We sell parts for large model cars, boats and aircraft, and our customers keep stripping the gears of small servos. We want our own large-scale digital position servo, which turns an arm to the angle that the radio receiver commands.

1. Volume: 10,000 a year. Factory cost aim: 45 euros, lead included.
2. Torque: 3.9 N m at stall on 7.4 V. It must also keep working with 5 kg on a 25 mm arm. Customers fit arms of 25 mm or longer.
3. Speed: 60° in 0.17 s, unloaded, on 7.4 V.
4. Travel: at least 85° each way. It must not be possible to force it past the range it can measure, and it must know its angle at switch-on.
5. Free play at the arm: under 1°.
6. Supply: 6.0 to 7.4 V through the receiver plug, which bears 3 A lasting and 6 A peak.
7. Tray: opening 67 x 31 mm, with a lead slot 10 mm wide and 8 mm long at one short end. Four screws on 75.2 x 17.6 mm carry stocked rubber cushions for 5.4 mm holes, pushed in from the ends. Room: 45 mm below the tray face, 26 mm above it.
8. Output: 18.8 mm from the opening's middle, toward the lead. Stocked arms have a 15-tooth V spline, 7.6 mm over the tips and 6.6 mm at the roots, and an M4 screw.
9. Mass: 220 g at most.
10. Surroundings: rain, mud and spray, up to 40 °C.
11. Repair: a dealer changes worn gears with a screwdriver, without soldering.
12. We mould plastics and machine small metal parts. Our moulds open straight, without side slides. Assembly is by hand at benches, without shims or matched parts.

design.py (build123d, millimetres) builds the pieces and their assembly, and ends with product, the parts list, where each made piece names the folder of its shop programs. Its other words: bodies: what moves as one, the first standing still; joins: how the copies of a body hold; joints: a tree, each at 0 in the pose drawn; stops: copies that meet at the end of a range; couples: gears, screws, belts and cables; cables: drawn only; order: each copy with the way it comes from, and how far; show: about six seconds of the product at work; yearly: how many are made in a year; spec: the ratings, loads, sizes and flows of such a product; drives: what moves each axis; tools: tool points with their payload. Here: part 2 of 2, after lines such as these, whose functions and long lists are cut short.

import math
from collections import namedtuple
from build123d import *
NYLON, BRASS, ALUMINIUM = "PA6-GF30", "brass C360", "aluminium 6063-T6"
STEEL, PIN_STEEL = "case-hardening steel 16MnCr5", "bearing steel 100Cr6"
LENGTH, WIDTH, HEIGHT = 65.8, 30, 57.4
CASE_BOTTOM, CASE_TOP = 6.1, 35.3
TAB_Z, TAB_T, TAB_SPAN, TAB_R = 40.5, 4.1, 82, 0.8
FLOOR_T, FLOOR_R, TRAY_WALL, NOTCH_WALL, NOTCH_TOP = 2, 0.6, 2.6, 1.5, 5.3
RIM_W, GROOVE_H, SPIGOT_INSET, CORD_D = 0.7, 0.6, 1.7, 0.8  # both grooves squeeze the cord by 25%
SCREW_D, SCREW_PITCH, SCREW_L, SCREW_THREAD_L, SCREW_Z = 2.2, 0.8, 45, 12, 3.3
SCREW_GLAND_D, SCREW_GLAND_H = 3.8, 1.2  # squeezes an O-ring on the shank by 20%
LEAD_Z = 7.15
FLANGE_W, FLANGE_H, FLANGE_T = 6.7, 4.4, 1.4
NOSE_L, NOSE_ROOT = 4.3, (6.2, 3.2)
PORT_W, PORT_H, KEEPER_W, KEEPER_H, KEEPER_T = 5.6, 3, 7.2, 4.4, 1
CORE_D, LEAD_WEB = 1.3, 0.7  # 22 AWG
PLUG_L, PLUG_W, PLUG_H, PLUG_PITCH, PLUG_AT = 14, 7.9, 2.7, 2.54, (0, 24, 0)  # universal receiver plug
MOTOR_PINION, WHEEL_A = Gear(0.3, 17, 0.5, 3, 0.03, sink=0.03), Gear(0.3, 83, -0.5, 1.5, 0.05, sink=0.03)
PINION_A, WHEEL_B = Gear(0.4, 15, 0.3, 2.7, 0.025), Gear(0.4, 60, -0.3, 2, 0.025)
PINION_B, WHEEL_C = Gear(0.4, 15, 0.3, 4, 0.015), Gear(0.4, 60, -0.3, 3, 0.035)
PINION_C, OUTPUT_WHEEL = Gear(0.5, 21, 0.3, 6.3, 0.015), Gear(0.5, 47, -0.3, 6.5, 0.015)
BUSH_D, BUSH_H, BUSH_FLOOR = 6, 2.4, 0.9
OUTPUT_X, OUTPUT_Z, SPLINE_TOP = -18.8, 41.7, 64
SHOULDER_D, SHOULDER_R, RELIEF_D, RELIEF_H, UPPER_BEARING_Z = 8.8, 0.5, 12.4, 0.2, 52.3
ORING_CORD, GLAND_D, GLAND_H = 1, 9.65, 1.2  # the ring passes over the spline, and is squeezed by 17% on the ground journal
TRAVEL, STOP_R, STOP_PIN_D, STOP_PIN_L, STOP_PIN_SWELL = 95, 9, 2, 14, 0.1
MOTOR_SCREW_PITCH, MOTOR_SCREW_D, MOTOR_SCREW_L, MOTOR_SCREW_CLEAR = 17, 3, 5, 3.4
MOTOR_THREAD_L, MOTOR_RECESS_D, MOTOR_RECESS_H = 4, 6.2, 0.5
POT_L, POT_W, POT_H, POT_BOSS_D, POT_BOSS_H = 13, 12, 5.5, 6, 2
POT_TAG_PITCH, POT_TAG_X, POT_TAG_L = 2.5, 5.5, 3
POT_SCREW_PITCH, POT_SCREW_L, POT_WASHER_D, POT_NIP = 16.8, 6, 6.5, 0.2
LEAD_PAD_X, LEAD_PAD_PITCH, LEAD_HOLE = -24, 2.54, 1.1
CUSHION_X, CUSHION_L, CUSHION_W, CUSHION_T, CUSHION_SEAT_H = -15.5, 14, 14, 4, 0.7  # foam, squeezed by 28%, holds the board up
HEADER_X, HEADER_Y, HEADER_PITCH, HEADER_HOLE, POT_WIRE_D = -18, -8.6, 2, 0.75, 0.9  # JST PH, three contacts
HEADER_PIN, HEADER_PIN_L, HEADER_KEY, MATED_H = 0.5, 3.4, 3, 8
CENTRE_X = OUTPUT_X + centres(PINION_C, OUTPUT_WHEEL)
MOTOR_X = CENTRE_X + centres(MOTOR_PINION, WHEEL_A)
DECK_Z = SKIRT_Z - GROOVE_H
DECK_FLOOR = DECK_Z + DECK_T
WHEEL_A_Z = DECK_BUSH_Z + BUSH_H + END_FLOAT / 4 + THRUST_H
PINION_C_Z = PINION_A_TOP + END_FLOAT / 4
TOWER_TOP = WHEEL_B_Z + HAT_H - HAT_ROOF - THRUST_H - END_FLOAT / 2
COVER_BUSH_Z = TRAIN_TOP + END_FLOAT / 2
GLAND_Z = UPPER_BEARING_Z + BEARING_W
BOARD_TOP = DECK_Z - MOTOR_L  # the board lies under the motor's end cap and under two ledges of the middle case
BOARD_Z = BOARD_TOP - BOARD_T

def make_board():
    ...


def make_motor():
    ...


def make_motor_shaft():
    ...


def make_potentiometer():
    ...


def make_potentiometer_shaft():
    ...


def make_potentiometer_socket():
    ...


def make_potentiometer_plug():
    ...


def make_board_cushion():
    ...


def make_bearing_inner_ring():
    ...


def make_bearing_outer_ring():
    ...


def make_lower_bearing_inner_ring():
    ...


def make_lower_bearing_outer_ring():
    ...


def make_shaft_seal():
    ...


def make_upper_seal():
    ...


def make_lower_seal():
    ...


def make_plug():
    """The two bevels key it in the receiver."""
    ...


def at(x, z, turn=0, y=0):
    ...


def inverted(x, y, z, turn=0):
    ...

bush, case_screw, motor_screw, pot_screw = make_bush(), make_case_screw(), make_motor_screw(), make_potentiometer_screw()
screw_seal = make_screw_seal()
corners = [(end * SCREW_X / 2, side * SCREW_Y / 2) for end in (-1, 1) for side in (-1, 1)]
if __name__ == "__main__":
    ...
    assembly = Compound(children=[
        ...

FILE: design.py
        *[inverted(x, 0, COVER_BUSH_Z + BUSH_H) * bush for x in (CENTRE_X, MOTOR_X)],  # Bush
        at(OUTPUT_X, UPPER_BEARING_Z) * make_bearing_inner_ring(),  # Bearing inner ring-1
        at(OUTPUT_X, UPPER_BEARING_Z) * make_bearing_outer_ring(),  # Bearing outer ring-1
        at(OUTPUT_X, OUTPUT_Z) * make_lower_bearing_inner_ring(),  # Lower bearing inner ring-1
        at(OUTPUT_X, OUTPUT_Z) * make_lower_bearing_outer_ring(),  # Lower bearing outer ring-1
        at(MOTOR_X, DECK_Z) * make_motor(),  # Motor-1
        at(MOTOR_X, DECK_Z) * make_motor_shaft(),  # Motor shaft-1
        at(OUTPUT_X, DECK_Z) * make_potentiometer(),  # Potentiometer-1
        at(OUTPUT_X, DECK_Z) * make_potentiometer_shaft(),  # Potentiometer shaft-1
        at(0, BOARD_Z) * make_board(),  # Board-1
        at(HEADER_X, BOARD_TOP, y=HEADER_Y) * make_potentiometer_socket(),  # Potentiometer socket-1
        at(HEADER_X, BOARD_TOP, y=HEADER_Y) * make_potentiometer_plug(),  # Potentiometer plug-1
        at(CUSHION_X, FLOOR_T + CUSHION_SEAT_H) * make_board_cushion(),  # Board cushion-1
        at(OUTPUT_X, GLAND_Z + GLAND_H / 2) * make_shaft_seal(),  # Shaft O-ring-1
        at(0, DECK_Z + GROOVE_H / 2) * make_upper_seal(),  # Upper seal-1
        at(0, CASE_BOTTOM - GROOVE_H / 2) * make_lower_seal(),  # Lower seal-1
        *[at(MOTOR_X, DECK_FLOOR - MOTOR_RECESS_H, y=side * MOTOR_SCREW_PITCH / 2) * motor_screw for side in (-1, 1)],  # Motor screw
        *[inverted(OUTPUT_X, side * POT_SCREW_PITCH / 2, DECK_Z - POT_H) * pot_screw for side in (-1, 1)],  # Potentiometer screw
        *[at(x, SCREW_Z + SCREW_GLAND_H / 2, y=y) * screw_seal for x, y in corners],  # Screw O-ring
        *[inverted(x, y, SCREW_Z) * case_screw for x, y in corners],  # Case screw
        Location(PLUG_AT) * make_plug(),  # Plug-1
    ])


def made(folder, material, finish):
    return {"folder": folder, "material": material, "finish": finish}


def hinge(name, x, z, **more):
    return {"name": name, "type": "hinge", "on": "case", "moves": name, "at": [x, 0, z], "axis": [0, 0, 1], **more}


def mesh(follows, drive, pinion, wheel, between):
    return {"follows": follows, "drive": drive, "ratio": -wheel.teeth / pinion.teeth, "between": between}


def put(*copies, way=1, travel=30):
    return {"put": list(copies), "from": [0, 0, way], "travel": travel}


def lead_core(k, colour):
    """One core of the flat lead, from its pad through the grommet and round the back of the case to the plug."""
    y, tip = k * CORE_D, -LENGTH / 2 - FLANGE_T - NOSE_L
    turn = 6 - y
    plug_x, plug_y, _ = PLUG_AT
    way = [([LEAD_PAD_X, k * LEAD_PAD_PITCH, BOARD_TOP + CORE_D / 2], [-1, 0, 0]),
           ([-LENGTH / 2 + TRAY_WALL + KEEPER_T, y, LEAD_Z], [-1, 0, 0]),
           ([tip, y, LEAD_Z], [-1, 0, 0]),
           ([tip - turn, 6, LEAD_Z], [0, 1, 0]),
           ([-LENGTH / 2 + 6, plug_y - y, LEAD_Z - 2], [1, 0, -0.2]),
           ([plug_x - 8, plug_y - y, PLUG_H / 2], [1, 0, 0]),
           ([plug_x, plug_y - k * PLUG_PITCH, PLUG_H / 2], [1, 0, 0])]
    return {"d": CORE_D, "finish": colour, "through": [["case", *point] for point in way]}


def pot_wire(k, colour):
    """About 70 long, so that it is plugged in while the board lies beside the case; then it lies in a loop in the bay."""
    z, bend = DECK_Z - POT_H - POT_TAG_L - 5 + k * (POT_WIRE_D + 0.2), 4
    x, plug_x = OUTPUT_X + POT_TAG_X, HEADER_X - k * HEADER_PITCH
    way = [([x, k * POT_TAG_PITCH, DECK_Z - POT_H - POT_TAG_L], [0, 0, -1]),
           ([x + bend, k * POT_TAG_PITCH, z], [1, 0, 0]),
           ([x + 2 * bend + k, 6, z], [0, 1, 0]),
           ([x + bend, 10.5, z], [-1, 0, 0]),
           ([OUTPUT_X - 2, 9.5, z], [-1, -0.2, 0]),
           ([OUTPUT_X - 8, 2, z], [0, -1, 0]),
           ([plug_x - 1, HEADER_Y + bend, z], [0.4, -1, 0]),
           ([plug_x, HEADER_Y, BOARD_TOP + MATED_H], [0, 0, -1])]
    return {"d": POT_WIRE_D, "finish": colour, "through": [["case", *point] for point in way]}


CASE_BLACK = "#3c3c3c plastic"
MOTOR = "brushed iron-core DC motor 24.4 x 28, 7.4 V, 10300 rpm, 1.27 ohm, stall 38 mN m at 5.8 A"
POTENTIOMETER = "servo potentiometer 13 x 12, 5k linear, 220 deg, flatted split shaft 4"
UPPER_BEARING = "ball bearing MR148 8 x 14 x 3.5, open, greased, static rating 386 N"
LOWER_BEARING = "ball bearing 687 7 x 14 x 3.5, open, greased, static rating 510 N"

product = {
    "name": "Giant digital servo, 40 kg cm",
    "yearly": 10000,
    "pieces": {
        "Top cover": made("top_cover", NYLON, CASE_BLACK),
        "Deck": made("deck", NYLON, CASE_BLACK),
        "Bottom cover": made("bottom_cover", NYLON, CASE_BLACK),
        "Middle case": made("middle_case", ALUMINIUM, "#ff8c64 anodised aluminium"),
        "Grommet": made("grommet", "silicone", "black rubber"),
        "Output gear": made("output_gear", STEEL, "blackened steel"),
        "Wheel C": made("wheel_c", STEEL, "blackened steel"),
        "Pinion C": made("pinion_c", STEEL, "blackened steel"),
        "Wheel B": made("wheel_b", BRASS, "brass"),
        "Pinion B": made("pinion_b", STEEL, "blackened steel"),
        "Wheel A": made("wheel_a", BRASS, "brass"),
        "Pinion A": made("pinion_a", STEEL, "blackened steel"),
        "Motor pinion": made("motor_pinion", BRASS, "brass"),
        "Spindle": made("spindle", PIN_STEEL, "ground steel"),
        "Tower shaft": made("tower_shaft", PIN_STEEL, "ground steel"),
        "Bush": made("bush", BRASS, "brass"),
        "Board": made("board", "FR4", "green"),
        "Motor": {"bought": MOTOR, "material": "steel", "finish": "zinc steel", "grams": 48,
                  "threads": [{"male": False, "d": MOTOR_SCREW_D, "pitch": 0.5, "from": [0, side * MOTOR_SCREW_PITCH / 2, 0],
                               "to": [0, side * MOTOR_SCREW_PITCH / 2, -MOTOR_THREAD_L]} for side in (-1, 1)]},
        "Motor shaft": {"bought": MOTOR, "material": "steel", "finish": "steel", "grams": 1},
        "Potentiometer": {"bought": POTENTIOMETER, "material": "PBT-GF30", "finish": "black plastic", "grams": 1.6},
        "Potentiometer shaft": {"bought": POTENTIOMETER, "material": "acetal (POM)", "finish": "black plastic", "grams": 0.3},
        "Potentiometer socket": {"bought": "JST B3B-PH-K board socket, 3 contacts at 2, keyed", "material": "PA6",
                                 "finish": "white plastic", "grams": 0.2},
        "Potentiometer plug": {"bought": "JST PHR-3 plug on three wires 70 long, keyed", "material": "PA6", "finish": "white plastic", "grams": 0.2},
        "Board cushion": {"bought": "self-adhesive foam pad 14 x 14 x 4", "material": "foam", "finish": "black rubber", "grams": 0.1},
        "Bearing inner ring": {"bought": UPPER_BEARING, "material": "bearing steel 100Cr6", "finish": "steel", "grams": 0.6},
        "Bearing outer ring": {"bought": UPPER_BEARING, "material": "bearing steel 100Cr6", "finish": "steel", "grams": 1.2},
        "Lower bearing inner ring": {"bought": LOWER_BEARING, "material": "bearing steel 100Cr6", "finish": "steel", "grams": 0.6},
        "Lower bearing outer ring": {"bought": LOWER_BEARING, "material": "bearing steel 100Cr6", "finish": "steel", "grams": 1.5},
        "Stop pin": {"bought": "grooved pin 2 x 14, sizes of ISO 8742, hardened alloy steel", "material": "hardened steel",
                     "finish": "steel", "grams": 0.35},
        "Shaft O-ring": {"bought": "O-ring 8 x 1, NBR 70", "material": "rubber NBR", "finish": "black rubber", "grams": 0.03},
        "Screw O-ring": {"bought": "O-ring 2.2 x 1, NBR 70", "material": "rubber NBR", "finish": "black rubber", "grams": 0.01},
        "Upper seal": {"bought": "O-ring 55 x 0.8, NBR 70", "material": "rubber NBR", "finish": "black rubber", "grams": 0.1},
        "Lower seal": {"bought": "O-ring cord 0.8 x 172, NBR 70", "material": "rubber NBR", "finish": "black rubber", "grams": 0.1},
        "Motor screw": {"bought": "pan-head screw M3 x 5, ISO 7045, cross recess, thread-locking patch", "material": "steel",
                        "finish": "blackened steel", "grams": 0.65,
                        "threads": [{"male": True, "d": MOTOR_SCREW_D, "pitch": 0.5, "from": [0, 0, 0], "to": [0, 0, -MOTOR_SCREW_L]}]},
        "Potentiometer screw": {"bought": "washer-head tapping screw 2.2 x 6, cross recess", "material": "steel", "finish": "zinc steel", "grams": 0.4,
                                "threads": [{"male": True, "d": SCREW_D, "pitch": -SCREW_PITCH, "from": [0, 0, 0], "to": [0, 0, -POT_SCREW_L]}]},
        "Case screw": {"bought": "washer-head tapping screw 2.2 x 45, plain shank, cross recess", "material": "steel", "finish": "blackened steel", "grams": 1.5,
                       "threads": [{"male": True, "d": SCREW_D, "pitch": -SCREW_PITCH, "from": [0, 0, SCREW_THREAD_L - SCREW_L], "to": [0, 0, -SCREW_L]}]},
        "Plug": {"bought": "servo lead 22 AWG with universal receiver plug, 3 contacts at 2.54, 3 A lasting, 6 A peak",
                 "material": "PA6", "finish": "black plastic", "grams": 0.6},
    },
    "bodies": {
        "case": ["Middle case-1"],
        "output": ["Output gear-1", "Stop pin-1", "Lower bearing outer ring-1", "Bearing inner ring-1", "Potentiometer shaft-1"],
        "gear C": ["Pinion C-1", "Wheel C-1"],
        "gear B": ["Pinion B-1", "Wheel B-1"],
        "gear A": ["Pinion A-1", "Wheel A-1"],
        "rotor": ["Motor shaft-1", "Motor pinion-1"],
    },
    "joins": [
        ["Wheel C-1", "Pinion C-1", "press"], ["Wheel B-1", "Pinion B-1", "press"], ["Wheel A-1", "Pinion A-1", "press"],
        ["Motor pinion-1", "Motor shaft-1", "press"], ["Stop pin-1", "Output gear-1", "press"],
        ["Lower bearing inner ring-1", "Deck-1", "press"], ["Bearing outer ring-1", "Top cover-1", "press"], ["Top cover-1", "Deck-1", "press"],
        ["Bush-1", "Deck-1", "press"], ["Bush-2", "Top cover-1", "press"], ["Bush-3", "Top cover-1", "press"],
        ["Spindle-1", "Bush-1", "press"], ["Tower shaft-1", "Deck-1", "press"], ["Board-1", "Motor-1", "solder"],
        ["Potentiometer socket-1", "Board-1", "solder"], ["Potentiometer plug-1", "Potentiometer socket-1", "press"],
        ["Board cushion-1", "Bottom cover-1", "glue"],
    ],
    "joints": [
        hinge("output", OUTPUT_X, UPPER_BEARING_Z, range=[-TRAVEL, TRAVEL]),
        hinge("gear C", CENTRE_X, PINION_C_Z),
        hinge("gear B", MOTOR_X, TOWER_TOP),
        hinge("gear A", CENTRE_X, WHEEL_A_Z),
        hinge("rotor", MOTOR_X, DECK_Z),
    ],
    "stops": [{"joint": "output", "at": end, "between": ["Stop pin-1", ribs]} for end in (-TRAVEL, TRAVEL) for ribs in ("Top cover-1", "Deck-1")],
    "couples": [
        mesh("gear C", "output", PINION_C, OUTPUT_WHEEL, ["Pinion C-1", "Output gear-1"]),
        mesh("gear B", "gear C", PINION_B, WHEEL_C, ["Pinion B-1", "Wheel C-1"]),
        mesh("gear A", "gear B", PINION_A, WHEEL_B, ["Pinion A-1", "Wheel B-1"]),
        mesh("rotor", "gear A", MOTOR_PINION, WHEEL_A, ["Motor pinion-1", "Wheel A-1"]),
    ],
    # Stall torque and free speed at 7.4 V, after gearing of 61% efficiency; a third of stall may last
    "drives": [{"joint": "output", "by": ["Motor-1", "Motor shaft-1"], "rated": 1.3, "peak": 3.92, "speed": 353, "brake": False}],
    "tools": [{"on": "Output gear-1", "at": [OUTPUT_X, 0, SPLINE_TOP], "payload_kg": 5}],
    # Battery rail: 6.0 to 7.4 V, 5.7 A at most, from the receiver plug by the red and brown cores to J1.
    # Logic rail: 3.3 V, 10 mA, from the regulator U2, for the controller U1, the current amplifier U3 and the potentiometer.
    # Motor: H-bridge Q1 to Q4, its tags soldered into M1. Command pulse: orange core, J1 to U1.
    # The bridge returns through the shunt R9. U1 reads it through U3 and holds the current to 5.7 A, on reversal and on a full pack too,
    # which also caps the torque; from its square U1 reckons the winding's heat, and cuts the drive back before 120 C.
    # Beyond 90 deg U1 cuts the current to a third while it drives on toward the stop, to spare the lower bearing.
    # Potentiometer: three wires and a keyed plug to J2; black is ground, red 3.3 V, and white, the wiper, goes to the 12-bit input of U1.
    # There is no brake, fan, fuse or stop button: cutting the supply stops it.
    # The lead is about 300 long; it is drawn short
    "cables": [
        lead_core(-1, "brown plastic"), lead_core(0, "red plastic"), lead_core(1, "orange plastic"),
        pot_wire(-1, "red plastic"), pot_wire(0, "white plastic"), pot_wire(1, "black plastic"),
    ],
    "order": [
        {"put": ["Deck-1"]}, put("Bush-1", "Tower shaft-1"), put("Spindle-1"),
        {"group": "motor", "steps": [{"put": ["Motor-1", "Motor shaft-1"]}, put("Motor pinion-1")]},
        put("@motor", way=-1), put("Motor screw-1", "Motor screw-2"),
        put("Potentiometer-1", "Potentiometer shaft-1", way=-1, travel=50), put("Potentiometer screw-1", "Potentiometer screw-2", way=-1, travel=40),
        # Each gear goes on with synthetic PTFE grease in its bore, on its thrust faces and on its teeth; the shaft's O-ring is greased too
        {"group": "gear A", "steps": [{"put": ["Wheel A-1"]}, put("Pinion A-1")]},
        put("@gear A"),
        {"group": "gear B", "steps": [{"put": ["Wheel B-1"]}, put("Pinion B-1")]},
        put("@gear B"),
        put("Lower bearing inner ring-1", "Lower bearing outer ring-1"),
        {"group": "output", "steps": [{"put": ["Output gear-1"]}, put("Stop pin-1")]},
        put("@output"),
        {"group": "gear C", "steps": [{"put": ["Pinion C-1"]}, put("Wheel C-1")]},
        put("@gear C"),
        {"group": "top", "steps": [
            {"put": ["Top cover-1"]}, put("Bush-2", "Bush-3", way=-1), put("Shaft O-ring-1", way=-1),
            put("Bearing inner ring-1", "Bearing outer ring-1", way=-1)]},
        put("@top", travel=35),
        # The dowels keep the gearbox shut; it is turned onto its roof, and the rest is stacked on it
        put("Upper seal-1", way=-1, travel=35), put("Middle case-1", way=-1, travel=40),
        # The lead is threaded through the grommet and soldered, and the potentiometer plugged in, while the board lies outside
        {"group": "board", "steps": [
            {"put": ["Board-1"]}, put("Potentiometer socket-1"), put("Potentiometer plug-1"), put("Grommet-1"), put("Plug-1")]},
        put("@board", way=-1),
        {"group": "bottom", "steps": [{"put": ["Bottom cover-1"]}, put("Lower seal-1", "Board cushion-1")]},
        put("@bottom", way=-1),
        put("Screw O-ring-1", "Screw O-ring-2", "Screw O-ring-3", "Screw O-ring-4", way=-1),
        put("Case screw-1", "Case screw-2", "Case screw-3", "Case screw-4", way=-1, travel=55),
    ],
    "show": [
        {"move": {"output": 90}, "seconds": 1.2}, {"move": {"output": -90}, "seconds": 2},
        {"move": {"output": 45}, "seconds": 1.2}, {"move": {"output": -45}, "seconds": 0.8}, {"move": {"output": 0}, "seconds": 0.8},
    ],
    "spec": {"grams": 200, "size": [TAB_SPAN, None, SPLINE_TOP], "volts": 7.4, "watts": 42, "mates": [["Output gear-1", "M4"]],
             "loads": [{"joint": "output", "newton_metres": 3.92}]},
}
